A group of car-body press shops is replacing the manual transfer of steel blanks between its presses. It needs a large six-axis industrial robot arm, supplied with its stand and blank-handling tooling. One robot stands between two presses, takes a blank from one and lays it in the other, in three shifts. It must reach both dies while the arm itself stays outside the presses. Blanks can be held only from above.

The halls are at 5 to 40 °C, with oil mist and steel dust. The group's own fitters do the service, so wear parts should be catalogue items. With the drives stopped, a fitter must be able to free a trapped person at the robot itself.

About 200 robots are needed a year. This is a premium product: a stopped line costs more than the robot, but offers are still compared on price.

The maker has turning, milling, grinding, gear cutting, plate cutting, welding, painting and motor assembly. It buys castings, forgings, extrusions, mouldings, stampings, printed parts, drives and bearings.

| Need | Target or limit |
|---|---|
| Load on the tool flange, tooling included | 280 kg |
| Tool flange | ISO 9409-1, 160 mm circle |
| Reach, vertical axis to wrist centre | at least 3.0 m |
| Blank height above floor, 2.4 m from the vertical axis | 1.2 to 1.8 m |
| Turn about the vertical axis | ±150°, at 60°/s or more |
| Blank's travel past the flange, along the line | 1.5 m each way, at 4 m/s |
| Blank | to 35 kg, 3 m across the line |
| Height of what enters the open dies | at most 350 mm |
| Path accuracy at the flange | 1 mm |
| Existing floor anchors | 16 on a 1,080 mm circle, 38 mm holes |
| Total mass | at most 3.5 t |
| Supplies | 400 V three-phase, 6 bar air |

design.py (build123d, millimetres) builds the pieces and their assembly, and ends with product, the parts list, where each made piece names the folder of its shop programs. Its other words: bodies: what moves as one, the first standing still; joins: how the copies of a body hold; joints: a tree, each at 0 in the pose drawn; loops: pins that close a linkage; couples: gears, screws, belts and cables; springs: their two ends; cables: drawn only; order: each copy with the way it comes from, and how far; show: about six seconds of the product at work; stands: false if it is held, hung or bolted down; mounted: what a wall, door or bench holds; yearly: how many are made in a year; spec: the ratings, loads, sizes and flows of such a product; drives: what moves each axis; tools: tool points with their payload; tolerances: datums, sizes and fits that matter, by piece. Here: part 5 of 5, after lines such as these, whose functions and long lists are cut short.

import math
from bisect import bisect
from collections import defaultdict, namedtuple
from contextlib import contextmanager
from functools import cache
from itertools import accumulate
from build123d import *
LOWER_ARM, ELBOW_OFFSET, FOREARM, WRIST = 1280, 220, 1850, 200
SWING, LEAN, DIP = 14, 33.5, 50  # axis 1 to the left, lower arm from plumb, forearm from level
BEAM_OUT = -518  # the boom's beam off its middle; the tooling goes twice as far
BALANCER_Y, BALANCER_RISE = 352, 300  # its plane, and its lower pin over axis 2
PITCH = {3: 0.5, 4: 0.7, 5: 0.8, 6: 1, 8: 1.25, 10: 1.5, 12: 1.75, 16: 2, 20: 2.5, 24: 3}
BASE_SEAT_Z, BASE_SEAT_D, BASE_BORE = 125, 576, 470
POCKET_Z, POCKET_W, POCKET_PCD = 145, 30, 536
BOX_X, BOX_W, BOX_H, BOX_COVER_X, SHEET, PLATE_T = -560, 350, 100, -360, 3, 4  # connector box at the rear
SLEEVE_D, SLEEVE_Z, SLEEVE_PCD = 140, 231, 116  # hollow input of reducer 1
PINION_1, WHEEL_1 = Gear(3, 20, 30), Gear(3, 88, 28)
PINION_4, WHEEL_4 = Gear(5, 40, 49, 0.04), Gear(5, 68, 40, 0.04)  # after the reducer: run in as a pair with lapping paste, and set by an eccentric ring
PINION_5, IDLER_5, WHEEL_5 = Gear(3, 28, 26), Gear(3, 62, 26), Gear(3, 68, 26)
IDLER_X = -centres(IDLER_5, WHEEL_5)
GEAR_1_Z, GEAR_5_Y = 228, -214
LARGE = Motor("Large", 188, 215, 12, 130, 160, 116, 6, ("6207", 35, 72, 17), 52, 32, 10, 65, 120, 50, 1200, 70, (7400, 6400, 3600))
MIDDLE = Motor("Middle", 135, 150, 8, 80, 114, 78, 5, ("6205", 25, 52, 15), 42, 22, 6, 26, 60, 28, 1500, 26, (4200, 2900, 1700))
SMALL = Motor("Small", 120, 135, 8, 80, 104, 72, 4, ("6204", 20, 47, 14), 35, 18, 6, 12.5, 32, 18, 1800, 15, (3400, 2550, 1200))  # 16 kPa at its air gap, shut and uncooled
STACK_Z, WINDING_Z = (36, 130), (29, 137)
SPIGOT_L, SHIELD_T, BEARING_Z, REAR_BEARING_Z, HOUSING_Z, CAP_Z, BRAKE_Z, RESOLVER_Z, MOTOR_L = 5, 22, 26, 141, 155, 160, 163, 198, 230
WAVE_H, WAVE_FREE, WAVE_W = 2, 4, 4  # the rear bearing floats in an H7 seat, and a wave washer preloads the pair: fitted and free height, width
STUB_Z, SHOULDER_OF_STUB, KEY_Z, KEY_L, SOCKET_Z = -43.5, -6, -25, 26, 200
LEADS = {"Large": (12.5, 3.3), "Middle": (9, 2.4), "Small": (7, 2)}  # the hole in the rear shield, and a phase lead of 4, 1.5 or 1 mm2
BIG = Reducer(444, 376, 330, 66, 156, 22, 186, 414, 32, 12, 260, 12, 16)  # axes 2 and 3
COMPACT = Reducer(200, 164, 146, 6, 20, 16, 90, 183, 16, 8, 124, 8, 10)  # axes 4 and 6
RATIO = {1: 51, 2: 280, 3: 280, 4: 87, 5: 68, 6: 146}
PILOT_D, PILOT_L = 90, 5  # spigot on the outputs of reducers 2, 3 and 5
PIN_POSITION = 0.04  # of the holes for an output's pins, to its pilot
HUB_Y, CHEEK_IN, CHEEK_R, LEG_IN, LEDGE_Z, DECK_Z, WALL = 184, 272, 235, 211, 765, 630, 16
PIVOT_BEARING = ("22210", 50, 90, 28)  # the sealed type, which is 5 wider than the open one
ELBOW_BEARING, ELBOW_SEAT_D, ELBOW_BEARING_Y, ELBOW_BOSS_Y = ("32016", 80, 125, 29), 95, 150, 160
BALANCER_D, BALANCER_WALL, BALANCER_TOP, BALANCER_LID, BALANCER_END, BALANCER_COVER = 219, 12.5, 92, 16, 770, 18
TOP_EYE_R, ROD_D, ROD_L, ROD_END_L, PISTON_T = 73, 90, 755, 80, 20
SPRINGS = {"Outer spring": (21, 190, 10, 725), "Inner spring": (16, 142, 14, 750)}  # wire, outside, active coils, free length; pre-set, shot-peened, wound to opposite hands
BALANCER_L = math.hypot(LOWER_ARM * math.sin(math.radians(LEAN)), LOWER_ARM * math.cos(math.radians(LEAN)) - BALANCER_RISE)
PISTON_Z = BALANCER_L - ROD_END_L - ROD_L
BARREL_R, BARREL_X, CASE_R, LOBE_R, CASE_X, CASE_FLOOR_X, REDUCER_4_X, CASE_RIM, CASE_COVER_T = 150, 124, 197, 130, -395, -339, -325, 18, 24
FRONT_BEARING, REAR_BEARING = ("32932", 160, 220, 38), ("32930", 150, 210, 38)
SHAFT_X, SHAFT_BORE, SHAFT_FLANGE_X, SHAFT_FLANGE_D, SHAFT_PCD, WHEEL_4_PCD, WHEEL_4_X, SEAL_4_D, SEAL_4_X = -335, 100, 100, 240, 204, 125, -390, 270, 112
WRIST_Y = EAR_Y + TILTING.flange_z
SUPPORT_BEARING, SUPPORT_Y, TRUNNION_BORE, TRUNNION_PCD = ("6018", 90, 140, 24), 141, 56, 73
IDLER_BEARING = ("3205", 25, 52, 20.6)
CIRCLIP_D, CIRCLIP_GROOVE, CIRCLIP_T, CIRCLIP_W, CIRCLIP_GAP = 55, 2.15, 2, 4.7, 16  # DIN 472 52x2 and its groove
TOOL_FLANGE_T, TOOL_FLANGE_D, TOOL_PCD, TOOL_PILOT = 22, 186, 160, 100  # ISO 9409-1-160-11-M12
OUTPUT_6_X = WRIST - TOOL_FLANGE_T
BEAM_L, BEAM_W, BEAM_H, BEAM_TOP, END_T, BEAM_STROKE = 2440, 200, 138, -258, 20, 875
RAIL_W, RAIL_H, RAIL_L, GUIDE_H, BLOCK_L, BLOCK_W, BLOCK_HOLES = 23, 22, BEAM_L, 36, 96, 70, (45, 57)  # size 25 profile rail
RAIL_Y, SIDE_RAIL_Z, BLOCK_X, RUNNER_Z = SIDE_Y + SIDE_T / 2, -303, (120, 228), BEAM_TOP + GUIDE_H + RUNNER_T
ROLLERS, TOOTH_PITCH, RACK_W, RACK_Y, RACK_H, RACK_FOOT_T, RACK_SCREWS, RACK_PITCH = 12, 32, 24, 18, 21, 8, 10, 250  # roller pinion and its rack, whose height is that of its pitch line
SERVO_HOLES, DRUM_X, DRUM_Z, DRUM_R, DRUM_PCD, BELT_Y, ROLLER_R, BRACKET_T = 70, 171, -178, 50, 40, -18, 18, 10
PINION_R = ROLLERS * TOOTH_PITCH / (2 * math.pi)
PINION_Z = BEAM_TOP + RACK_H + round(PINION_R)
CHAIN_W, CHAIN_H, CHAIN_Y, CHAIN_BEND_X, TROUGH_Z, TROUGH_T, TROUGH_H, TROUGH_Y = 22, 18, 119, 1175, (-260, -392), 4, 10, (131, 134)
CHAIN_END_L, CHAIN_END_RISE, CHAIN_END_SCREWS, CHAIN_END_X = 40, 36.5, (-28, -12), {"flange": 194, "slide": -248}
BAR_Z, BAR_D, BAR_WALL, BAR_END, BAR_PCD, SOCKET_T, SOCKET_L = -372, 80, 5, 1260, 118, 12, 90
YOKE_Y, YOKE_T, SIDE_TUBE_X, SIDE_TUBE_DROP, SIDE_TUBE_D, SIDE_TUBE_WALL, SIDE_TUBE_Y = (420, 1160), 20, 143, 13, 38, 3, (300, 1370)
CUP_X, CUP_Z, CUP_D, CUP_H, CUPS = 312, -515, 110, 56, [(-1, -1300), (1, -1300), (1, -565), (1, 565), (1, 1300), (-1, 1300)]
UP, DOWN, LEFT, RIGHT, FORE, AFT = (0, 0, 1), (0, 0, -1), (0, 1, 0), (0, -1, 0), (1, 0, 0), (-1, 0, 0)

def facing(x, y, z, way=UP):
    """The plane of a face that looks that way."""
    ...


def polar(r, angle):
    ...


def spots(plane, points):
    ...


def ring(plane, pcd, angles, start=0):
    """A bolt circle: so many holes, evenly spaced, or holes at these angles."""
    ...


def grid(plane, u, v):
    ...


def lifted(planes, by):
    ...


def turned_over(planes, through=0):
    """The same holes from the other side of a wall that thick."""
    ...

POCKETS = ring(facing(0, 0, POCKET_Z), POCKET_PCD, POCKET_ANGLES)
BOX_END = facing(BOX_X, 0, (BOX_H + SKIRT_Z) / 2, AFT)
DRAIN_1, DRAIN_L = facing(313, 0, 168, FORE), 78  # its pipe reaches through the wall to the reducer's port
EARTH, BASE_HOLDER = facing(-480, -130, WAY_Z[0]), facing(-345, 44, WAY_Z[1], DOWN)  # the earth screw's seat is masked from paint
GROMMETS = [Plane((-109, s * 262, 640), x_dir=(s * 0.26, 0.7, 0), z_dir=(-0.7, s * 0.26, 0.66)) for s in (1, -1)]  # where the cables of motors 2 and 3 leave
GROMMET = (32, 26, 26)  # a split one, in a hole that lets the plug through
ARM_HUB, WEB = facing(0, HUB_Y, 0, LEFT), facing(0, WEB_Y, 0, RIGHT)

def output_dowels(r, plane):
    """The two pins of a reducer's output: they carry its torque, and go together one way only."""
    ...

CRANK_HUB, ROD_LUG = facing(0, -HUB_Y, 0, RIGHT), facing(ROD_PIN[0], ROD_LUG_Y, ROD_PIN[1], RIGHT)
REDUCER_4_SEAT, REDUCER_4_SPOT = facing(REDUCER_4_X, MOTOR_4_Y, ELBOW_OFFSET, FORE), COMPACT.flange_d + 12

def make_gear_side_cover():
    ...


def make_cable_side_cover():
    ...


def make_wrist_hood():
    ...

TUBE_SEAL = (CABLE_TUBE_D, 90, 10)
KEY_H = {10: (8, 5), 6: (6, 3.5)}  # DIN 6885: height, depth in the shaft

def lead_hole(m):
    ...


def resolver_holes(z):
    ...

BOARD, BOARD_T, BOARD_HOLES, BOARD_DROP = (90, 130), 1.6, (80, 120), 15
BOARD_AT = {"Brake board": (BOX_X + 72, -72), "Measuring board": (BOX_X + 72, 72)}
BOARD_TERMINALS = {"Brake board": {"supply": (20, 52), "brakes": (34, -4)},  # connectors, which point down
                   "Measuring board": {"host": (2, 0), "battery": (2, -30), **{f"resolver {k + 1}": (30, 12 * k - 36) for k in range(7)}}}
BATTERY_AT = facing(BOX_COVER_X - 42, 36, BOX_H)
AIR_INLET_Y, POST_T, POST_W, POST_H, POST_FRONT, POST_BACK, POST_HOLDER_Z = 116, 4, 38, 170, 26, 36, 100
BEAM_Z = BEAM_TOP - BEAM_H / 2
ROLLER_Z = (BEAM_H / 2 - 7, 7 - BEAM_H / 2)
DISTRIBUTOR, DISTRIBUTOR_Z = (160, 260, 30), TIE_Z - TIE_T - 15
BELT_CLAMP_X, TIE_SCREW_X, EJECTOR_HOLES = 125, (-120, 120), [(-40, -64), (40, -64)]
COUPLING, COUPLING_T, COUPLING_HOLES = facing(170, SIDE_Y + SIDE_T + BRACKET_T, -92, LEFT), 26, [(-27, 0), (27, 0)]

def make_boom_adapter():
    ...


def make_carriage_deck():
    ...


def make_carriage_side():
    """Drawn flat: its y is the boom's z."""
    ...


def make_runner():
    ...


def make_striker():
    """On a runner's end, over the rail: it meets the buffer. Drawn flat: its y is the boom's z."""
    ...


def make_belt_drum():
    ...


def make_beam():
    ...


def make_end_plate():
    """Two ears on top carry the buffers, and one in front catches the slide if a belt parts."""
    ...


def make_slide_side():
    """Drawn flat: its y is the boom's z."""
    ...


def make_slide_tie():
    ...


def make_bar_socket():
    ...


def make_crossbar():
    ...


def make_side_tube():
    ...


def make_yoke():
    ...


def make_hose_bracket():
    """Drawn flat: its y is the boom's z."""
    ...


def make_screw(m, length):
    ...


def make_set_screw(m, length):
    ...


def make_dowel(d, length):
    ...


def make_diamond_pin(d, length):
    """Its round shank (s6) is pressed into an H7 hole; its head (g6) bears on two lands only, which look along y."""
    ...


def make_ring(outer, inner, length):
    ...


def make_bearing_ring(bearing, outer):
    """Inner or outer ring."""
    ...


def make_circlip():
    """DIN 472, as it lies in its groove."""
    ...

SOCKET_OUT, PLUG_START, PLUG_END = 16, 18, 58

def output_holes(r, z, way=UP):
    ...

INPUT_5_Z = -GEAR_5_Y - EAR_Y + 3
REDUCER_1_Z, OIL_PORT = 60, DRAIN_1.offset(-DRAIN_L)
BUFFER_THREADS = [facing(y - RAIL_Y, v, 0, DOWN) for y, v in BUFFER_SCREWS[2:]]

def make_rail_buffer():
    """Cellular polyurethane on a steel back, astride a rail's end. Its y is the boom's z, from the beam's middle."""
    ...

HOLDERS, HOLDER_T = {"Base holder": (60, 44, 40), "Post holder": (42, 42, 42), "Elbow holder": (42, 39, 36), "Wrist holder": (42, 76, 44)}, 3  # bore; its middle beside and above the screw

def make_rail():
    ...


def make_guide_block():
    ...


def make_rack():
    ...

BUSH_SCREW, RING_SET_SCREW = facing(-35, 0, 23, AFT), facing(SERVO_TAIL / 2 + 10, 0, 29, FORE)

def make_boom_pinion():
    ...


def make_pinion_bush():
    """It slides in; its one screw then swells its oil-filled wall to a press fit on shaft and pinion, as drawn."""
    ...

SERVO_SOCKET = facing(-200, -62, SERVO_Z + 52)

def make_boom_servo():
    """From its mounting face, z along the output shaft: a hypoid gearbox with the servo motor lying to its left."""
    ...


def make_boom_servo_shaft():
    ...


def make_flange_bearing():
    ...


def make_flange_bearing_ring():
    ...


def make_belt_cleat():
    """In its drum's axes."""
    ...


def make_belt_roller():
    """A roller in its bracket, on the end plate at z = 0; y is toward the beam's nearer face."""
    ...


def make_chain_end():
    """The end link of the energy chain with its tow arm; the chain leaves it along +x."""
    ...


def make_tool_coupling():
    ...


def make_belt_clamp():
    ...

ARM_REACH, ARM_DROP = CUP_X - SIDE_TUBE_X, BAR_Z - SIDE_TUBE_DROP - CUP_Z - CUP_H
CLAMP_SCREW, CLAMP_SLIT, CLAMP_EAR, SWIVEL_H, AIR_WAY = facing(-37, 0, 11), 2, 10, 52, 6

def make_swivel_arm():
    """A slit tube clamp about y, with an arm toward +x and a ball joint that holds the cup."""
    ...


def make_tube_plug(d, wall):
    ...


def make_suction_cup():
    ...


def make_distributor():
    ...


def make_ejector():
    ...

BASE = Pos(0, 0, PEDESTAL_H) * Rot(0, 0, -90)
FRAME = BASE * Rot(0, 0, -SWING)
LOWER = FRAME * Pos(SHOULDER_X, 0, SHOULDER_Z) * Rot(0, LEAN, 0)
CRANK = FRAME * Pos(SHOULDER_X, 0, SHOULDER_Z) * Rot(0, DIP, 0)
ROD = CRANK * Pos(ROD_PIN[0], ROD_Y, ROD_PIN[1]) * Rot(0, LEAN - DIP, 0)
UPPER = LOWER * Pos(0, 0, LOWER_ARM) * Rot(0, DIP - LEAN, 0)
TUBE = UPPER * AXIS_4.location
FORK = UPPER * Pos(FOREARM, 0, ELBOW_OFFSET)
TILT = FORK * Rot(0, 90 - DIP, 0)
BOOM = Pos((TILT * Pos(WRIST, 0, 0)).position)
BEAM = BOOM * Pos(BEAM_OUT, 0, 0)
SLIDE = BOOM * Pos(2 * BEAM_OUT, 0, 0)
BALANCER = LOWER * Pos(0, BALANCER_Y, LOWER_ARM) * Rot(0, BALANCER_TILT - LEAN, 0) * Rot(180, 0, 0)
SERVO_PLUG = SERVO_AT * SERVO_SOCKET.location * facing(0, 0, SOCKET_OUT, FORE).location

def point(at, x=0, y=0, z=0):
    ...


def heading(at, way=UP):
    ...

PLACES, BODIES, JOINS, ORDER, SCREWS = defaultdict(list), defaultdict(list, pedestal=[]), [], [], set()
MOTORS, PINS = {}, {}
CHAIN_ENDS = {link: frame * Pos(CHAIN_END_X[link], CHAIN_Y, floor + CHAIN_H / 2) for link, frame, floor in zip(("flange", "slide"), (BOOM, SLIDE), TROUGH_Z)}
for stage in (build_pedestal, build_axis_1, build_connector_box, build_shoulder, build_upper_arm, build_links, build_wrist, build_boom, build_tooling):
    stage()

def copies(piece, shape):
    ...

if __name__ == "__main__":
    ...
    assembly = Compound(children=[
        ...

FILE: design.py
        *copies("Bearing 3205 inner", make_bearing_ring(IDLER_BEARING, outer=False)),  # Bearing 3205 inner
        *copies("Bearing 3205 outer", make_bearing_ring(IDLER_BEARING, outer=True)),  # Bearing 3205 outer
        *copies("Idler washer", make_ring(30, 5.3, 1.5)),  # Idler washer
        *copies("Circlip", make_circlip()),  # Circlip
        *copies("Gear side cover", make_gear_side_cover()),  # Gear side cover
        *copies("Cable side cover", make_cable_side_cover()),  # Cable side cover
        *copies("Wrist hood", make_wrist_hood()),  # Wrist hood
        *copies("Boom adapter", make_boom_adapter()),  # Boom adapter
        *copies("Carriage deck", make_carriage_deck()),  # Carriage deck
        *copies("Beam", make_beam()),  # Beam
        *copies("Guide rail", make_rail()),  # Guide rail
        *copies("Guide block", make_guide_block()),  # Guide block
        *copies("Rail buffer", make_rail_buffer()),  # Rail buffer
        *copies("Rack", make_rack()),  # Rack
        *copies("Boom pinion", make_boom_pinion()),  # Boom pinion
        *copies("Pinion bush", make_pinion_bush()),  # Pinion bush
        *copies("End plate", make_end_plate()),  # End plate
        *copies("Belt roller", make_belt_roller()),  # Belt roller
        *copies("Carriage side", make_carriage_side()),  # Carriage side
        *copies("Runner", make_runner()),  # Runner

        *copies("Striker", make_striker()),  # Striker
        *copies("Hose bracket", make_hose_bracket()),  # Hose bracket
        *copies("Tool coupling", make_tool_coupling()),  # Tool coupling
        *copies("Chain end", make_chain_end()),  # Chain end
        *copies("Belt drum", make_belt_drum()),  # Belt drum
        *copies("Belt cleat", make_belt_cleat()),  # Belt cleat
        *copies("Slide side", make_slide_side()),  # Slide side
        *copies("Slide tie", make_slide_tie()),  # Slide tie
        *copies("Distributor", make_distributor()),  # Distributor
        *copies("Belt clamp", make_belt_clamp()),  # Belt clamp
        *copies("Dowel 12x40", make_dowel(12, 40)),  # Dowel 12x40
        *copies("Diamond pin 12x40", make_diamond_pin(12, 40)),  # Diamond pin 12x40
        *copies("Boom servo", make_boom_servo()),  # Boom servo
        *copies("Boom servo shaft", make_boom_servo_shaft()),  # Boom servo shaft
        *copies("Flange bearing", make_flange_bearing()),  # Flange bearing
        *copies("Flange bearing ring", make_flange_bearing_ring()),  # Flange bearing ring
        *copies("Set screw M8", make_set_screw(8, 16)),  # Set screw M8
        *copies("Set screw M6", make_set_screw(6, 10)),  # Set screw M6
        *copies("Bar socket", make_bar_socket()),  # Bar socket
        *copies("Crossbar", make_crossbar()),  # Crossbar
        *copies("Yoke", make_yoke()),  # Yoke
        *copies("Side tube", make_side_tube()),  # Side tube
        *copies("Swivel arm", make_swivel_arm()),  # Swivel arm
        *copies("Suction cup", make_suction_cup()),  # Suction cup
        *copies("Crossbar plug", make_tube_plug(BAR_D, BAR_WALL)),  # Crossbar plug
        *copies("Side tube plug", make_tube_plug(SIDE_TUBE_D, SIDE_TUBE_WALL)),  # Side tube plug
        *copies("Vacuum ejector", make_ejector()),  # Vacuum ejector
        *copies("Screw M3x10", make_screw(3, 10)),  # Screw M3x10
        *copies("Screw M4x8", make_screw(4, 8)),  # Screw M4x8
        *copies("Screw M4x10", make_screw(4, 10)),  # Screw M4x10
        *copies("Screw M4x16", make_screw(4, 16)),  # Screw M4x16
        *copies("Screw M4x45", make_screw(4, 45)),  # Screw M4x45
        *copies("Screw M4x180", make_screw(4, 180)),  # Screw M4x180
        *copies("Screw M5x12", make_screw(5, 12)),  # Screw M5x12
        *copies("Screw M5x180", make_screw(5, 180)),  # Screw M5x180
        *copies("Screw M6x10", make_screw(6, 10)),  # Screw M6x10
        *copies("Screw M6x12", make_screw(6, 12)),  # Screw M6x12
        *copies("Screw M6x16", make_screw(6, 16)),  # Screw M6x16
        *copies("Screw M6x20", make_screw(6, 20)),  # Screw M6x20
        *copies("Screw M6x25", make_screw(6, 25)),  # Screw M6x25
        *copies("Screw M6x30", make_screw(6, 30)),  # Screw M6x30
        *copies("Screw M6x35", make_screw(6, 35)),  # Screw M6x35
        *copies("Screw M6x40", make_screw(6, 40)),  # Screw M6x40
        *copies("Screw M6x180", make_screw(6, 180)),  # Screw M6x180
        *copies("Screw M8x16", make_screw(8, 16)),  # Screw M8x16
        *copies("Screw M8x20", make_screw(8, 20)),  # Screw M8x20
        *copies("Screw M8x25", make_screw(8, 25)),  # Screw M8x25
        *copies("Screw M8x30", make_screw(8, 30)),  # Screw M8x30
        *copies("Screw M8x35", make_screw(8, 35)),  # Screw M8x35
        *copies("Screw M8x40", make_screw(8, 40)),  # Screw M8x40
        *copies("Screw M8x80", make_screw(8, 80)),  # Screw M8x80
        *copies("Screw M8x130", make_screw(8, 130)),  # Screw M8x130
        *copies("Screw M10x25", make_screw(10, 25)),  # Screw M10x25
        *copies("Screw M10x30", make_screw(10, 30)),  # Screw M10x30
        *copies("Screw M10x35", make_screw(10, 35)),  # Screw M10x35
        *copies("Screw M10x40", make_screw(10, 40)),  # Screw M10x40
        *copies("Screw M10x50", make_screw(10, 50)),  # Screw M10x50
        *copies("Screw M12x25", make_screw(12, 25)),  # Screw M12x25
        *copies("Screw M12x30", make_screw(12, 30)),  # Screw M12x30
        *copies("Screw M12x35", make_screw(12, 35)),  # Screw M12x35
        *copies("Screw M12x40", make_screw(12, 40)),  # Screw M12x40
        *copies("Screw M12x50", make_screw(12, 50)),  # Screw M12x50
        *copies("Screw M12x55", make_screw(12, 55)),  # Screw M12x55
        *copies("Screw M12x60", make_screw(12, 60)),  # Screw M12x60
        *copies("Screw M12x100", make_screw(12, 100)),  # Screw M12x100
        *copies("Screw M16x45", make_screw(16, 45)),  # Screw M16x45
        *copies("Screw M16x50", make_screw(16, 50)),  # Screw M16x50
        *copies("Screw M16x160", make_screw(16, 160)),  # Screw M16x160
        *copies("Screw M16x190", make_screw(16, 190)),  # Screw M16x190
        *copies("Screw M16x220", make_screw(16, 220)),  # Screw M16x220
        *copies("Screw M24x55", make_screw(24, 55)),  # Screw M24x55
        *copies("Screw M24x75", make_screw(24, 75)),  # Screw M24x75
    ])

# ================================================================ the pieces
WHITE, BLACK, STEEL = "#eceeee paint", "#1d1d1f paint", "steel"
IRON, CAST_AL, BAR_AL, PROFILE_AL, MILD, TOUGH, GEAR_STEEL = "ductile iron", "aluminium A356", "aluminium 6061-T6", "aluminium 6063-T6", "mild steel S235", "alloy steel 42CrMo4", "case-hardening steel 16MnCr5"
# 42CrMo4 is bought quenched and tempered. Screws are of grade 12.9, dowels hardened. Screws get threadlocker; covers and flanges that hold oil, and the screws and plugs that reach it, get liquid sealant.
MADE = {
    (MILD, WHITE): ["Floor flange", "Pedestal tube", "Pedestal lid", "Top plate", "Base cover", "Connector plate", "Cable post", "Balancer tube", "Balancer lid", "Balancer cover", "Top eye"],
    (IRON, WHITE): ["Base", "Gear housing", "Frame", "Lower arm", "Crank", "Parallel rod", "Arm housing", "Forearm tube", "Extension", "Wrist fork", "Tilt housing"],
    (IRON, "cast iron"): ["Hollow shaft"],
    (CAST_AL, WHITE): ["Shoulder flange", "Gear cover", "Gear side cover", "Cable side cover", *(f"{m.name} motor cap" for m in (LARGE, MIDDLE, SMALL))],
    (PROFILE_AL, WHITE): [f"{m.name} motor housing" for m in (LARGE, MIDDLE, SMALL)],
    (BAR_AL, WHITE): ["Wrist motor flange", "Eye cover", "Button guard", *(f"{m.name} {end} shield" for end in ("front", "rear") for m in (LARGE, MIDDLE, SMALL))],
    (BAR_AL, "aluminium"): ["Motor plate", "Side tube"],
    (BAR_AL, BLACK): ["Boom adapter", "Carriage deck", "Carriage side", "Runner", "Striker", "Belt drum", "End plate", "Slide side", "Slide tie", "Bar socket", "Crossbar", "Yoke", "Hose bracket"],
    (PROFILE_AL, BLACK): ["Beam"],
    (TOUGH, WHITE): ["Elbow shaft", "Elbow sleeve", "Tool flange", "Stop block"],
    ("structural steel S355", WHITE): ["Stop pin"],
    (TOUGH, STEEL): ["Pivot pin", "Seat washer", "Idler pin", "Trunnion", *(f"{m.name} motor shaft" for m in (LARGE, MIDDLE, SMALL))],
    ("steel C45", STEEL): ["Cable tube", "Pin washer", "Piston", "Eccentric ring"],
    ("steel C45", "chrome"): ["Piston rod"],
    (GEAR_STEEL, STEEL): ["Pinion 1", "Wheel 1", "Pinion 4", "Wheel 4", "Pinion 5", "Idler", "Wheel 5"],
    ("spring steel", "blackened steel"): list(SPRINGS),
    ("PA12", WHITE): ["Wrist hood"],
    ("FR4", "green"): list(BOARD_AT),
}


def threads(planes, d, depth, male=False, pitch=None):
    return [{"male": male, "d": d, "pitch": pitch or PITCH[d], "from": list(p.origin), "to": list(p.origin - p.z_dir * depth)} for p in planes]


def stud(d, length, z=0, pitch=None):
    return threads([facing(0, 0, z)], d, length, True, pitch)


def bought(name, grams, finish=STEEL, material="steel", **more):
    return {"bought": name, "grams": grams, "finish": finish, "material": material, **more}


def seal(shaft, outside, width):
    return bought(f"radial lip seal {shaft}x{outside}x{width} NBR", round(outside * width / 14), "black rubber", "rubber NBR")


def rings(size, kind, grams):
    name = f"BEARING {size[0]}" if size[0] in ("6204", "6205") else f"{kind} bearing {size[0]}, {size[1]}x{size[2]}x{size[3]}"
    return {f"Bearing {size[0]} {part}": bought(name, round(grams * share)) for part, share in (("inner", 0.3), ("outer", 0.7))}


def reducer(piece, name, kg, case=(), output=(), drive=()):
    return {f"{piece} {part}": bought(name, round(1000 * mass), finish, **({"threads": list(holes_)} if holes_ else {}))
            for part, mass, finish, holes_ in zip(("case", "output", "input"), kg, ("#d9dbdc paint", "#6b6e72 paint", STEEL), (case, output, drive))}


def motor_parts(m):
    kw = round(m.torque * m.rpm / 9550, 1)
    winding = f"frameless servo motor {m.bore}, 400 V {kw} kW, {m.torque} N m to {m.rpm} rpm, 4000 rpm at most, {m.peak} N m at {m.amps} A peak, with thermistor"
    brake = f"spring-applied brake 24 V, {m.brake} N m"
    return {f"{m.name} stator": bought(winding, m.grams[0], "copper"), f"{m.name} rotor": bought(winding, m.grams[1], "dark grey steel"),
            f"{m.name} brake": bought(brake, m.grams[2], "blackened steel", threads=threads(resolver_holes(RESOLVER_Z), 3, 9)), f"{m.name} brake hub": bought(brake, round(m.grams[2] / 20)),
            f"{m.name} wave washer": bought(f"wave spring washer for a {m.bearing[2]} bore, {WAVE_FREE} high when free, {8 * m.bearing[1]} N at {WAVE_H}", round(m.bearing[2] / 20), material="spring steel"),
            f"{m.name} lead bush": bought(f"insulating bush {LEADS[m.name][0]}", 1, "black plastic", "PA6-GF30"), f"{m.name} motor seal": seal(m.bearing[1], m.seal, 7), **rings(m.bearing, "ball", m.bearing[2] ** 2 // 19)}


def cycloidal(size, axis, tilting, fill="oil-filled"):
    return f"cycloidal reducer {size}, {RATIO[axis]}:1, {fill}, {REDUCER_TORQUE[axis]} N m holding and starting, {REDUCER_MEAN[axis]} N m mean while running, {tilting} N m tilting"


REDUCER_TORQUE = {1: 17500, 2: 22500, 3: 22500, 4: 3600, 5: 5500, 6: 3200}
REDUCER_MEAN = {1: 7000, 2: 9000, 3: 9000, 4: 1400, 5: 2200, 6: 1400}
GUIDE, RACK_SET, SERVO = "profile rail guide size 25, 2440 long", "nitrided rack of pitch 32 on a foot, with its pinion of 12 rollers, 6000 N", "servo gear motor 400 V 5 kW, 12 N m, with brake and resolver, hypoid gearbox 10:1"
FLANGE_UNIT = "square flange ball bearing unit, 25 bore"
BOUGHT = {
    **{f"Screw M{m}x{length}": {"bought": f"ISO4762 M{m}x{length}", "finish": "blackened steel"} if 24 > m >= length / 20 else
       bought(f"socket cap screw M{m}x{length} 12.9", round(m * m * (length + 2 * m) / 160), "blackened steel", threads=stud(m, length)) for m, length in sorted(SCREWS)},
    "Nut M8": {"bought": "ISO4032 M8"}, "Nut M12": {"bought": "ISO4035 M12"}, "Washer M6": {"bought": "ISO7089 M6"}, "Grommet": bought(f"split cable grommet {GROMMET[0]}", 8, "black rubber", "rubber EPDM"),
    "Oil plug": {"bought": "ISO4026 M8x10"},
    "Set screw M6": {"bought": "ISO4026 M6x10"}, "Set screw M8": {"bought": "ISO4026 M8x16"},
    "End washer 10": bought("shaft end washer 10.5x40x3", 27), "End washer 6": bought("shaft end washer 6.4x30x3", 16),
    "Circlip": bought(f"circlip DIN 472 {IDLER_BEARING[2]}x{CIRCLIP_T}", 8, "blackened steel", "spring steel"),
    "Idler washer": bought("large washer 5.3x30x1.5", 8), "Elbow shim": bought("shim ring 80x94, 0.8 to 1.2 thick", 15), "Forearm shim": bought("shim ring 150x168, 0.8 to 1.2 thick", 35),
    **{name: bought(f"harness holder {bore}, rubber-lined, on a foot", bore, "black plastic", "PA6-GF30") for name, (bore, *_) in HOLDERS.items()},
    **{f"Dowel {size}": {"bought": f"ISO2338 {size}"} for size in ("12x28", "12x40", "16x40")},
    **{f"Diamond pin {size}": bought(f"diamond locating pin {size}, hardened, shank s6, lands g6", grams) for size, grams in (("12x28", 20), ("12x40", 29), ("16x40", 52))},
    "Standoff": {"bought": f"STANDOFF M3x{BOARD_DROP + SHEET}"},
    **{f"Key {w}": bought(f"parallel key DIN 6885 A {w}x{KEY_H[w][0]}x{KEY_L}", w) for w in KEY_H},
    **motor_parts(LARGE), **motor_parts(MIDDLE), **motor_parts(SMALL),
    "Resolver": bought("frameless resolver size 15, 7 V", 70), "Resolver rotor": bought("frameless resolver size 15, 7 V", 25),
    "Motor socket": bought("angled M23 hybrid socket 630 V 30 A, 60 A peak, keyed", 110, "#2a2a2c paint", "zinc", threads=stud(20, 9, pitch=1.5) + threads([facing(PLUG_START + 10, 0, SOCKET_OUT, FORE)], 23, 10, True, 1)),
    "Motor plug": bought("M23 hybrid plug 630 V 30 A, 60 A peak, keyed", 120, "#2a2a2c paint", "zinc", threads=threads([facing(0, 0, PLUG_START + 10)], 23, 10, pitch=1)),
    **reducer("Reducer 1", "hollow " + cycloidal(570, 1, 34000), (62, 92, 8), case=threads(lifted(POCKETS, BASE_SEAT_Z - POCKET_Z), 16, 30) + threads([OIL_PORT], 12, 18),
              drive=threads(ring(facing(0, 0, SLEEVE_Z), SLEEVE_PCD, 8), 8, 18)),
    **reducer("Shoulder reducer", cycloidal(444, 2, 12700), (34, 118, 2)),
    **reducer("Reducer 4", cycloidal(200, 4, 3400, "greased for life"), (7, 7, 0.4), output=threads(output_holes(COMPACT, 0, DOWN), COMPACT.out_screw, 18)),
    **reducer("Reducer 6", cycloidal(200, 6, 3400, "greased for life"), (7, 7, 0.4), output=threads(output_holes(COMPACT, 0, DOWN), COMPACT.out_screw, 18)),
    **reducer("Reducer 5", cycloidal(244, 5, 4900), (7, 16, 1), drive=threads(ring(facing(0, 0, INPUT_5_Z), 34, 6), 6, 14)),
    **rings(PIVOT_BEARING, "sealed spherical roller", 700), **rings(ELBOW_BEARING, "taper roller", 1270), **rings(FRONT_BEARING, "taper roller", 4200), **rings(REAR_BEARING, "taper roller", 3950),
    **rings(SUPPORT_BEARING, "sealed ball", 1150), **rings(IDLER_BEARING, "double row ball", 180),
    "Tube seal": seal(*TUBE_SEAL), "Elbow seal": seal(ELBOW_SEAT_D, ELBOW_BEARING[2], 10), "Forearm seal": seal(SHAFT_FLANGE_D, SEAL_4_D, BARREL_X - SEAL_4_X),
    "Rod bush": bought("bronze plain bush 90x100x40", 520, "bronze", "phosphor bronze"), "Guide ring": bought("bronze guide ring for a 194.5 bore, 185 H7 inside, 15 wide", 390, "bronze", "phosphor bronze"),
    "Rod end": bought("rod end 50 with spherical roller bearing, M24", 3200, WHITE, threads=stud(24, 40, -ROD_END_L)), "Rod end ring": bought("rod end 50 with spherical roller bearing, M24", 220),
    "Drain pipe": bought("oil drain pipe M12 with magnetic plug", 180, "blackened steel", threads=stud(12, 14, -DRAIN_L)),
    "Damper": bought("polyurethane buffer 36x20 with M10 stud", 45, "#c9cbcc plastic", "TPU", threads=stud(10, 14)),
    "Rail buffer": bought("cellular polyurethane end buffer for a size 25 rail, 475 J", 190, "black plastic", "TPU", threads=threads(BUFFER_THREADS, 6, 12)),
    "Button boot": bought("sealing boot 14 for a push button", 1, "clear", "silicone"),  # the brake rail's lamp shows through
    "Breather": bought("breather filter M12", 150, WHITE, "aluminium 6061-T6", threads=stud(12, 10)),
    "Air inlet": bought("bulkhead air coupling M12 for 8 mm hose", 40, "brass", "brass C360", threads=stud(12, 12)),
    "Battery": bought("lithium backup battery pack 7.2 V with protection and plug", 110, "black plastic", "ABS", threads=threads(spots(Plane.XY, [(0, -30), (0, 30)]), 4, 10)),
    "Power socket": bought("keyed modular socket 690 V with earth: 9 poles 50 A, 12 poles 30 A, 14 poles 5 A", 420, "grey paint", "aluminium A380"),
    "Signal socket": bought("keyed rectangular socket, 32 poles 50 V 10 A", 210, "grey paint", "aluminium A380"),
    "Guide rail": bought(GUIDE, 7800), "Guide block": bought(GUIDE, 720, threads=threads(grid(facing(0, 0, GUIDE_H), *BLOCK_HOLES), 8, 14)),
    "Rack": bought(RACK_SET, 9300, "dark grey steel"), "Boom pinion": bought(RACK_SET, 1900, "blackened steel"),
    "Pinion bush": bought("hydraulic keyless clamping bush 30x41, 500 N m", 700, threads=threads([BUSH_SCREW], 8, 17)),
    "Chain end": bought("energy chain 22x18, bend radius 66, end link with tow arm", 30, "black plastic", "PA6-GF30"),
    "Tool coupling": bought("quick coupling for 8 mm air hose and keyed M12 socket 24 V 4 A, in one block", 220, BLACK, "aluminium 6061-T6"),
    "Boom servo": bought(SERVO, 19000, BLACK, threads=threads([SERVO_SOCKET], 20, 12, pitch=1.5)), "Boom servo shaft": bought(SERVO, 1100),
    "Flange bearing": bought(FLANGE_UNIT, 640, BLACK), "Flange bearing ring": bought(FLANGE_UNIT, 170, threads=threads([RING_SET_SCREW.offset(-3.5)], 6, 6.5)),
    "Belt cleat": bought("belt cleat for a drum of 100", 40, "blackened steel"),
    "Belt roller": bought("belt deflection roller 36 in its bracket", 330, BLACK),
    "Belt clamp": bought("tensioning clamp for flat steel-cord belt", 90, "aluminium", "aluminium 6061-T6", threads=threads(spots(facing(0, 0, 14), [(0, -22), (0, 22)]), 6, 14)),
    "Swivel arm": bought("tooling tube clamp 38 with swivel arm", 620, "aluminium", "aluminium 6061-T6",
                         threads=threads([facing(ARM_REACH, 0, -ARM_DROP, DOWN)], 12, 16) + threads([CLAMP_SCREW.offset(-CLAMP_EAR - CLAMP_SLIT)], 6, CLAMP_EAR)),
    "Suction cup": bought("bellows suction cup 110 with M12 stem", 140, "#1f55d8 rubber", "rubber NBR", threads=stud(12, 12, CUP_H + 12)),
    "Crossbar plug": bought(f"tube end plug {BAR_D}", 22, "black plastic", "LDPE"), "Side tube plug": bought(f"tube end plug {SIDE_TUBE_D}", 6, "black plastic", "LDPE"),
    "Distributor": bought("air and 24 V signal distributor, four outlets", 1200, BLACK, "aluminium 6061-T6"),
    "Vacuum ejector": bought("vacuum ejector 6 bar with 24 V valve and vacuum switch", 1100, BLACK, "aluminium 6061-T6", threads=threads(turned_over(spots(Plane.XY, EJECTOR_HOLES)), 6, 16)),
}
PIECES = {name: {"folder": name.lower().replace(" ", "_"), "material": material, "finish": finish} for (material, finish), names in MADE.items() for name in names} | BOUGHT

def course(link, frame, *points):
    return [(link, (frame * Pos(p)).position) for p in points]


def tangents(run):
    legs = [b - a for (_, a), (_, b) in zip(run, run[1:])]
    inner = [(a * b.length ** 2 + b * a.length ** 2).normalized() for a, b in zip(legs, legs[1:])]
    return [legs[0].normalized(), *inner, legs[-1].normalized()]


def strand(run, r, angle):
    """One cable's place in a bundle that follows the run."""
    side, shifted = Vector(heading(BASE, LEFT)), []
    for (link, at), way in zip(run, tangents(run)):
        side = (side - way * side.dot(way)).normalized()
        u, v = polar(r, angle)
        shifted.append((link, at + side * u + way.cross(side) * v))
    return shifted


def cable(d, run, finish="black rubber"):
    return {"d": d, "finish": finish, "through": [[link, [round(v, 1) for v in at], [round(v, 3) for v in way]] for (link, at), way in zip(run, tangents(run))]}


def into_plug(link, at, y):
    return course(link, at, (0, y, PLUG_END + 14), (0, y, PLUG_END))


def from_socket(y, z=0):
    return course("pedestal", BASE * BOX_END.location, (y, z, PLATE_T - 26), (y, z, -45))


def from_board(name, terminal, *then):
    """Down from a board's connector, then through points given from that connector."""
    x, y = (a + b for a, b in zip(BOARD_AT[name], BOARD_TERMINALS[name][terminal]))
    return course("pedestal", BASE * Pos(x, y, BOX_H - BOARD_DROP - BOARD_T), (0, 0, 0), (0, 0, -6), *then)


def on_frame(*points):
    return course("frame", FRAME, *points)


# Axis 1 twists the loop in the pedestal, axis 2 the length in the lower arm, axis 4 the length in the forearm, axis 5 the length in the trunnion.
# A bow inside the lower arm gives the length that axes 2 and 3 draw out at full stretch.
FOOT_RUN = [*course("pedestal", BASE, (-345, 0, 42), (-250, 0, 31), (-185, 0, -10), (-165, 0, -110), (-82, 0, -185), (0, 0, -100)), *on_frame((0, 0, 50), (0, 0, 170), (0, 0, 290))]
ARM_RUN = [*on_frame((14, -12, 450), (20, -22, 620), (22, -26, 790), (80, 0, 880)), *course("lower arm", LOWER, (-62, 22, 0), (0, 16, 140), (15, 14, 420), (16, 30, 590), (20, -150, 800), (32, 30, 1000), (42, 52, 1090), (66, 62, 1175)),
           *course("upper arm", UPPER, (135, 100, -25), (128, 135, 55), (50, 150, 110), (-130, 152, 100), (-300, 130, 20), (-440, 95, 0), (-535, 45, 90), (-520, 10, 195), (-430, 0, ELBOW_OFFSET), (-300, 0, ELBOW_OFFSET), (-190, 0, ELBOW_OFFSET))]
FOREARM_RUN = course("forearm", TUBE, (0, 30, 420), (0, -30, 760), (0, 0, 1120))
WRIST_RUN = [*course("forearm", FORK, (-560, 25, 0), (-480, 95, 0), (-390, 158, 0), (-250, 172, 0), (-130, 195, 0), (-60, 218, 0), (-8, 186, 0)), *course("tilt", TILT, (0, 130, 4))]
TO_MOTOR = {1: lambda k: on_frame((18 * k, 22, 380), (-5 + 14 * k, 85 + 8 * k, 455)),
            2: lambda k: to_shoulder(1, k), 3: lambda k: to_shoulder(-1, k),
            4: lambda k: course("upper arm", UPPER, (60, 132 + 10 * k, 125), (0, 146 + 8 * k, 140)),
            5: lambda k: course("forearm", FORK, (-560, -25, -8 * k), (-500, -85, -8 * k), (-445, -112, -8 * k)),
            6: lambda k: course("tilt", TILT, (-10 - 4 * k, 80, -10 + 8 * k), (-34 - 6 * k, 64, -42 + 8 * k), (-70 - 4 * k, 66 + 6 * k, -96 + 4 * k), (-115, 73 + 8 * k, -106))}


def to_shoulder(s, k):
    """Through the grommet, up behind the cheek and out to the motor; k is 0 for the power cable and 1 for the resolver's."""
    shift = 10 * k - 3
    through = course("frame", FRAME * GROMMETS[s < 0].location, (shift, 0, -60), (shift, 0, -24), (shift, 0, 6))
    return [*on_frame((-5, s * (30 + shift), 400 + 10 * k), (-10, s * (130 + shift), 500), (-40, s * (215 + shift), 555)), *through,
            *on_frame((-135, s * (300 + shift), 730), (-70, s * (340 + shift), 830), (50, s * (420 + shift), 905), (150, s * (490 + shift), 920 - shift))]


def upper(place, *runs, upto=None):
    return strand([*ARM_RUN[:upto], *(p for run in runs for p in run)], *place)


# Supplies, all from the controller's cabinet, which has a fuse for each, and whose two-channel stop circuit takes the drives' torque off and drops the brake rail:
#   400 V three-phase from seven servo drives, power socket: motors 1 to 3 at 27 A, 50 A peak, on 4 x 6 mm2; 4 and 5 at 28 A peak, 6 at 18 A, the boom at 20 A on 4 x 2.5 mm2
#   earth: a 6 mm2 lead from the power socket to a screw of its own in the base, and a core in each motor's cable to the shell of its socket
#   24 V 6 A brake rail, signal socket to the brake board: one transistor a brake, switched by the controller, with a 39 V clamp that closes the brake at once; six pairs
#       lead from the board to the power socket, and on in each motor's power cable; the boom's brake has its pair straight from the controller
#   24 V 3 A release rail, which the stop circuit leaves on, signal socket to the brake board: it reaches coils and buttons only while the enabling button is held
#   24 V 0.3 A logic rail and the serial link, signal socket to the measuring board: seven resolvers and thermistors, the boom's too, each on a screened cable of its own;
#       without that rail the 7.2 V battery feeds the processor and, in pulses, the resolvers, and so keeps the turn counts
#   24 V 1 A tool rail, signal socket to the tool coupling, and through the energy chain to the distributor: two ejector valves and two vacuum switches
#   6 bar air, inlet to the tool coupling, through the energy chain to the distributor, the ejectors, and from them through the swivel arms to the cups
POWER_PLACES = {1: (20, 0), 2: (20, 46), 3: (20, 180), 4: (20, 90), 5: (20, 125), 6: (20, 225), "boom": (20, 262), "air": (20, 305), "signal boom": (20, 330)}  # in the foot's bundle
ARM_PLACES = {4: (12, 0), 5: (12, 60), 6: (12, 120), "boom": (12, 185), "air": (12, 245), "tool": (14, 290), "signal 4": (14, 320), "signal 5": (3.5, 300), "signal 6": (3.5, 110), "signal boom": (17.5, 30)}
CABLES = []
for axis, m in MOTORS.items():
    for k, (d, start, foot) in enumerate((((14 if axis < 4 else 10), from_socket(-128 + 16 * axis), POWER_PLACES[axis]),
                                          (6, from_board("Measuring board", f"resolver {axis}", (20, 0, -26), (60, -6, -30)), (7, 60 * axis)))):
        place_ = ARM_PLACES.get(f"signal {axis}" if k else axis)
        runs = {4: (), 5: (FOREARM_RUN,), 6: (FOREARM_RUN, WRIST_RUN)}
        arm = upper(place_, *runs[axis], upto=14 if axis == 4 else None) if axis > 3 else []
        CABLES.append(cable(d, [*start, *strand(FOOT_RUN, *foot), *arm, *TO_MOTOR[axis](k), *into_plug(m["link"], m["sockets"][1], (-3, 7)[k])], ("black rubber", "#26282a rubber")[k]))
    side, lead = m["m"].side, lambda *points: course(m["link"], m["at"], *points)
    pin, hole, (way, phase) = side / 2 - 9, lead_hole(m["m"]).origin.X, LEADS[m["m"].name]
    for d, (u, v) in (*((phase, polar(0.6 * phase, a)) for a in (0, 120, 240)), (1, polar(way / 2 - 1.4, 60))):  # three phases and the thermistor's pair
        CABLES.append(cable(d, lead((pin, v, SOCKET_Z - u), (hole + u, v, SOCKET_Z - 18), (hole + u, v, BRAKE_Z + 4), (hole + u, v, WINDING_Z[1])), "brown plastic"))
    CABLES += [cable(2, lead((pin, 5, SOCKET_Z + 3), (0.3 * side, 6, SOCKET_Z + 3), (0.25 * side, 7, RESOLVER_Z)), "red plastic"),  # brake
               cable(2, lead((pin, -4, SOCKET_Z + 6), (17.4, -2, RESOLVER_Z + 10)), "grey plastic")]  # resolver


def to_boom(name, k):
    """Through the whole arm and out of the tilt housing's back, into a loop of 1.1 m that winds round the wrist as axis 6 turns."""
    return [*upper(ARM_PLACES[name], FOREARM_RUN, WRIST_RUN), *course("tilt", TILT, (7 * k, 84, -8), (4 + 9 * k, 62, -42), (6 + 9 * k, 42, -110), (10 + 9 * k, 20, -220), (-10 + 9 * k, -40, -420)),
            *course("flange", BOOM, (-140 + 9 * k, 560, 90), (-120 + 9 * k, 530, -90), (-30 + 9 * k, 400, -140))]


def chain(y=0):
    """From the carriage's end link along the upper trough, round the bend, and back to the slide's."""
    r, middle = (TROUGH_Z[0] - TROUGH_Z[1]) / 2, (TROUGH_Z[0] + TROUGH_Z[1] + CHAIN_H) / 2
    bend = [(CHAIN_BEND_X + u, CHAIN_Y + y, middle + v) for u, v in ((-10, r), *(polar(r, a) for a in range(90, -91, -30)), (-10, -r))]
    return [*course("flange", CHAIN_ENDS["flange"], (0, y, 0), (10, y, 0)), *course("beam", BEAM, *bend), *course("slide", CHAIN_ENDS["slide"], (10, y, 0), (0, y, 0))]


def to_coupling(x):
    return course("flange", BOOM * COUPLING.location, (x - 60, 10, 170), (x, 0, COUPLING_T + 50), (x, 0, COUPLING_T + 18))


def to_slide(x, y):
    """From under the coupling through the chain, round the slide's end and under it to the distributor."""
    return [*course("flange", BOOM * COUPLING.location, (x, 20, 14), (x - 6, 44, 16)), *course("flange", CHAIN_ENDS["flange"], (-84, y, 60), (-76, y, 12), (-CHAIN_END_L, y, 0)), *chain(y),
            *course("slide", CHAIN_ENDS["slide"], (-CHAIN_END_L, y, 0), (-70, y + 8, 12), (-96, y + 44, -14), (-80, y + 36, -90)),
            *course("slide", SLIDE, (-250, 70 + y, -495), (-120, 40 + y, DISTRIBUTOR_Z - 6), (-DISTRIBUTOR[0] / 2, 40 + y, DISTRIBUTOR_Z))]


CABLES += [
    cable(11, [*from_socket(-16), *strand(FOOT_RUN, *POWER_PLACES["boom"]), *to_boom("boom", 0), *course("flange", BOOM, (-40, 280, -116)), *into_plug("flange", SERVO_PLUG, -3)]),
    cable(6, [*from_board("Measuring board", "resolver 7", (20, 0, -26), (60, -6, -30)), *strand(FOOT_RUN, *POWER_PLACES["signal boom"]), *to_boom("signal boom", 1),
              *course("flange", BOOM, (-30, 280, -108)), *into_plug("flange", SERVO_PLUG, 7)], "#26282a rubber"),
    cable(8, [*course("pedestal", BASE * BOX_END.location, (AIR_INLET_Y, 0, -9), (AIR_INLET_Y, 0, -30), (90, 16, -130)), *strand(FOOT_RUN, *POWER_PLACES["air"]), *to_boom("air", 2), *to_coupling(-9)], "#20242c plastic"),
    cable(5, [*from_socket(40, 8), *FOOT_RUN, *to_boom("tool", 3), *to_coupling(9)]),
    cable(8, to_slide(-9, 3), "#20242c plastic"),
    cable(5, to_slide(9, -4)),
    cable(CHAIN_H, chain(), "black plastic"),
    cable(5, [*from_socket(-118, -11)[:1], *course("pedestal", BASE * EARTH.location, (-44, 11, 42), (-24, 5, 16), (-6, 1, 3))], "#7fae2a plastic"),
    cable(6, [*from_socket(76, 4), *from_board("Measuring board", "host", (-8, 0, -24))[::-1]], "grey plastic"),
    cable(5, [*from_socket(34, -6), *from_board("Brake board", "supply", (0, 10, -24))[::-1]], "grey plastic"),
    cable(6, [*from_socket(-72, -10), *from_board("Brake board", "brakes", (-20, 0, -28))[::-1]], "grey plastic"),
    *(cable(1.6, strand([*from_board("Measuring board", "battery", (14, 0, -20)), *course("pedestal", BASE * BATTERY_AT.location, (0, 0, -36), (0, 0, -24))], 3, angle), f"{colour} plastic")
      for angle, colour in ((0, "red"), (180, "black"))),
]
for s in (-1, 1):
    end, low = BEAM_L / 2 + END_T + 5 + ROLLER_R, BEAM_Z + ROLLER_Z[1]
    wrap = [(s * (end + (ROLLER_R + 2.5) * math.sin(math.radians(a))), BELT_Y, z + (ROLLER_R + 2.5) * math.cos(math.radians(a))) for z, turns in ((BEAM_Z + ROLLER_Z[0], (0, 45, 90)), (low, (90, 135, 180))) for a in turns]
    on_drum = [(s * (DRUM_X + u), BELT_Y, DRUM_Z + v) for u, v in (polar(DRUM_R + 1.6, a) for a in range(110, 271, 20))]
    wrap[3:3] = [(wrap[2][0], BELT_Y, z) for z in (wrap[2][2] - 3, wrap[3][2] + 3)]
    CABLES.append(cable(3, [*course("flange", BOOM, *on_drum, (s * (DRUM_X + 20), *on_drum[-1][1:])), *course("beam", BEAM, (wrap[0][0] - 10 * s, *wrap[0][1:]), *wrap, (wrap[-1][0] - 10 * s, *wrap[-1][1:])),
                            *course("slide", SLIDE, (s * (BELT_CLAMP_X + 20), BELT_Y, wrap[-1][2]))]))
    for t in (-1, 1):  # conduits for air and for the valve's leads, over the crossbar to each ejector
        bends = [(DISTRIBUTOR[0] / 2, 85, DISTRIBUTOR_Z), (120, 85, DISTRIBUTOR_Z), (220, 110, -466), (292, 165, -405), (262, 176, -305), (150, 178, -278), (45, 225, -288), (16, 380, -298), (16, 1130, -298),
                 (24, 1270, -300), (47, 1354, -382), (70, YOKE_Y[1] + YOKE_T + 90, -464), (70, YOKE_Y[1] + YOKE_T + 80, -464)]
        CABLES.append(cable(24, course("slide", SLIDE, *((s * x, t * y, z) for x, y, z in bends))))
for s, y in CUPS:
    outer, under, port = abs(y) > YOKE_Y[1], BAR_Z - SIDE_TUBE_DROP - 40, CUP_Z + CUP_H + SWIVEL_H  # a vacuum hose from the ejector to the port on the cup's swivel
    lead = [(100, 1240, -455), (150, 1246, -448)] if outer else [(100, 1200, -455), (128, 1185, -452), (SIDE_TUBE_X, 1100, under - 4), (SIDE_TUBE_X + 8, abs(y) + 120, under)]
    over = [(CUP_X - back, abs(y) + (-aside_ if outer else aside_), port + rise) for back, aside_, rise in ((84, 40, 14), (40, 20, 50), (8, 4, 38), (0, 0, 12), (0, 0, 0))]
    CABLES.append(cable(6, course("slide", SLIDE, *((s * u, math.copysign(v, y), w) for u, v, w in lead + over))))


# ================================================================ axes and drives
EFFICIENCY = 0.8
GEARING = {1: RATIO[1] * WHEEL_1.teeth / PINION_1.teeth, 2: RATIO[2], 3: RATIO[3], 4: RATIO[4] * WHEEL_4.teeth / PINION_4.teeth, 5: RATIO[5] * WHEEL_5.teeth / PINION_5.teeth, 6: RATIO[6]}
SPEEDS = {1: 75, 2: 55, 3: 55, 4: 100, 5: 100, 6: 160}
AFTER_REDUCER = {4: WHEEL_4.teeth / PINION_4.teeth * 0.98}


def hinge(name, on, moves, at, way=UP, span=None, now=0, **more):
    return {"name": name, "type": "hinge", "on": on, "moves": moves, "at": point(at), "axis": heading(at, way), **({"range": [v - now for v in span]} if span else {}), **more}


def slide(name, on, moves, at, way, span, **more):
    return {"name": name, "type": "slide", "on": on, "moves": moves, "at": point(at), "axis": heading(at, way), "range": list(span), **more}


def drive(axis):
    """Rated and peak torque are the lesser of what the motor gives and what the reducer bears."""
    m, gain = MOTORS[axis]["m"], GEARING[axis] * EFFICIENCY
    rated, peak = (int(min(torque * gain, limit[axis] * AFTER_REDUCER.get(axis, 1)) // 100 * 100) for torque, limit in ((m.torque, REDUCER_MEAN), (m.peak, REDUCER_TORQUE)))
    return {"joint": f"axis {axis}", "by": [MOTORS[axis]["stator"], MOTORS[axis]["rotor"]], "rated": rated, "peak": peak,
            "speed": SPEEDS[axis], "brake": True, **({"with": "axis 2"} if axis == 3 else {})}


def couple(follows, drives, ratio, follower, driver, **more):
    return {"follows": follows, "drive": drives, "ratio": ratio, "between": [follower, driver], **more}


def seat(z):
    return point(BALANCER, 0, 0, z)


def pin_holes(r, face, planes):
    """In a hub on a reducer's output, the pins' holes are held to its face and its pilot."""
    pilot = COMPACT.output_d if r is COMPACT else PILOT_D
    return {"general": "ISO 2768-mK", "datums": [point(face.location, 0.4 * r.out_pcd), point(face.location, pilot / 2, z=-1.5)],
            "features": [{"at": point(hole.location, z=-10), "size": "H7", "position": PIN_POSITION} for hole in planes]}


def stroke(lean):
    return math.sqrt(LOWER_ARM ** 2 + BALANCER_RISE ** 2 - 2 * LOWER_ARM * BALANCER_RISE * math.cos(math.radians(lean))) - BALANCER_L


product = {
    "name": "Six-axis press-tending robot on a pedestal, with telescopic boom",
    "yearly": 200,
    "pieces": PIECES,
    "bodies": dict(BODIES),
    "joins": JOINS,

    "joints": [
        hinge("axis 1", "pedestal", "frame", FRAME * Pos(0, 0, BASE_SEAT_Z), UP, (-170, 170), -SWING),
        hinge("axis 2", "frame", "lower arm", LOWER * Pos(0, CHEEK_IN + 30, 0), LEFT, (-65, 85), LEAN),
        # Axis 3 is driven from the frame through crank and rod, so the controller also keeps the sum of axes 2 and 3 within -24 to 120
        hinge("axis 3", "lower arm", "upper arm", UPPER, LEFT, (-60, 70), DIP - LEAN),
        hinge("axis 4", "upper arm", "forearm", TUBE, UP, (-300, 300)),
        # The ranges of axes 5 and 6 are the bare arm's: the boom's servo and hoses shorten them
        hinge("axis 5", "forearm", "tilt", FORK, LEFT, (-120, 120), 90 - DIP),
        hinge("axis 6", "tilt", "flange", TILT * Pos(OUTPUT_6_X - 20, 0, 0), FORE, (-360, 360), -SWING),
        slide("boom", "flange", "beam", BOOM * Pos(0, 0, BEAM_TOP), FORE, (-BEAM_STROKE - BEAM_OUT, BEAM_STROKE - BEAM_OUT)),
        slide("tooling", "beam", "slide", SLIDE * Pos(0, 0, SIDE_RAIL_Z), FORE, (-BEAM_STROKE - BEAM_OUT, BEAM_STROKE - BEAM_OUT)),
        hinge("crank", "frame", "crank", CRANK * Pos(0, -CHEEK_IN - 30, 0), LEFT),
        hinge("rod", "crank", "rod", ROD, LEFT),
        hinge("balancer", "lower arm", "balancer", BALANCER, RIGHT),
        slide("piston", "balancer", "piston", BALANCER * Pos(0, 0, BALANCER_END), UP, (stroke(0), stroke(85))),
        hinge("wheel 1", "frame", "wheel 1", FRAME * Pos(0, 0, BASE_SEAT_Z)),
        hinge("pinion 4", "upper arm", "pinion 4", UPPER * REDUCER_4_SEAT.location),
        hinge("wheel 5", "forearm", "wheel 5", FORK * Pos(0, -WRIST_Y, 0), LEFT),
        hinge("idler", "forearm", "idler", FORK * Pos(IDLER_X, GEAR_5_Y - IDLER_5.width / 2, 0), LEFT),
        hinge("boom pinion", "flange", "boom pinion", BOOM * Pos(0, RACK_Y, PINION_Z), LEFT),
        *(hinge(f"rotor {axis}", m["link"], f"rotor {axis}", m["at"] * Pos(0, 0, BEARING_Z)) for axis, m in MOTORS.items()),
    ],
    "loops": [
        {"between": ["rod", "upper arm"], "at": point(ROD, 0, 0, LOWER_ARM), "axis": heading(ROD, LEFT)},
        {"between": ["piston", "frame"], "at": seat(BALANCER_L), "axis": heading(FRAME, LEFT)},
    ],
    "couples": [
        couple("wheel 1", "axis 1", RATIO[1], "Reducer 1 input-1", "Reducer 1 output-1", unit=True),
        couple("rotor 1", "wheel 1", -WHEEL_1.teeth / PINION_1.teeth, "Pinion 1-1", "Wheel 1-1"),
        couple("rotor 2", "axis 2", RATIO[2], "Shoulder reducer input-1", "Shoulder reducer output-1", unit=True),
        couple("rotor 3", "crank", -RATIO[3], "Shoulder reducer input-2", "Shoulder reducer output-2", unit=True),
        couple("pinion 4", "axis 4", -WHEEL_4.teeth / PINION_4.teeth, "Pinion 4-1", "Wheel 4-1"),
        couple("rotor 4", "pinion 4", RATIO[4], "Reducer 4 input-1", "Reducer 4 output-1", unit=True),
        couple("wheel 5", "axis 5", RATIO[5], "Reducer 5 input-1", "Reducer 5 output-1", unit=True),
        couple("idler", "wheel 5", -WHEEL_5.teeth / IDLER_5.teeth, "Idler-1", "Wheel 5-1"),
        couple("rotor 5", "idler", -IDLER_5.teeth / PINION_5.teeth, "Pinion 5-1", "Idler-1"),
        couple("rotor 6", "axis 6", -RATIO[6], "Reducer 6 input-1", "Reducer 6 output-1", unit=True),
        couple("boom pinion", "boom", -180 / math.pi / PINION_R, "Boom pinion-1", "Rack-1", unit=True),
        {"follows": "tooling", "drive": "boom", "ratio": 1, "cable": True},
    ],
    "springs": [{"copy": f"{name}-1", "from": ["balancer", seat(BALANCER_END)], "to": ["piston", seat(PISTON_Z)]} for name in SPRINGS],
    # Motor 2 holds the lower arm and what hangs on the elbow, less the balancer's share; the rod leads the forearm's moment to motor 3.
    # Both motors sit in the frame, and their drives are listed at the joints that they move
    "drives": [*map(drive, range(1, 7)), {"joint": "boom", "by": ["Boom servo-1", "Boom servo shaft-1"], "rated": 1800, "peak": 4500, "speed": 2500, "brake": True}],
    "tools": [{"on": "Tool flange-1", "at": point(BOOM), "payload_kg": 280}],  # the bare arm's rating: boom and blank count toward it
    "tolerances": {
        "Lower arm": pin_holes(BIG, ARM_HUB, output_dowels(BIG, ARM_HUB)),
        "Crank": pin_holes(BIG, CRANK_HUB, output_dowels(BIG, CRANK_HUB)),
        "Tool flange": pin_holes(COMPACT, facing(0, 0, -TOOL_FLANGE_T), output_dowels(COMPACT, Plane.XY)),
    },
    "cables": CABLES,
    "order": ORDER,
    "show": [
        {"move": {"axis 2": 6, "axis 3": -3, "axis 5": -3, "boom": -300}, "seconds": 0.8},
        {"move": {"axis 2": 0, "axis 3": -6, "axis 5": 6, "boom": 0}, "seconds": 0.6},
        {"move": {"axis 1": 45, "axis 6": 45, "boom": 1300}, "seconds": 1.6},
        {"move": {"axis 2": 16, "axis 3": -20, "axis 5": 4}, "seconds": 0.8},
        {"move": {"axis 1": 14, "axis 2": -14, "axis 3": -26, "axis 4": 25, "axis 5": 10, "axis 6": -10, "boom": 518}, "seconds": 1.4},
        {"move": {"axis 1": 0, "axis 2": 0, "axis 3": 0, "axis 4": 0, "axis 5": 0, "axis 6": 0, "boom": 0}, "seconds": 1.2},
    ],
    "stands": False,
    "mounted": ["Floor flange-1"],
    "spec": {"grams": 3050000, "volts": 400, "loads": [{"on": "Tool flange-1", "newtons": 2750, "way": list(DOWN), "at": point(BOOM)}],
             "mates": [["Tool flange-1", "PCD 160"], ["Floor flange-1", "PCD 1080"]]},
}
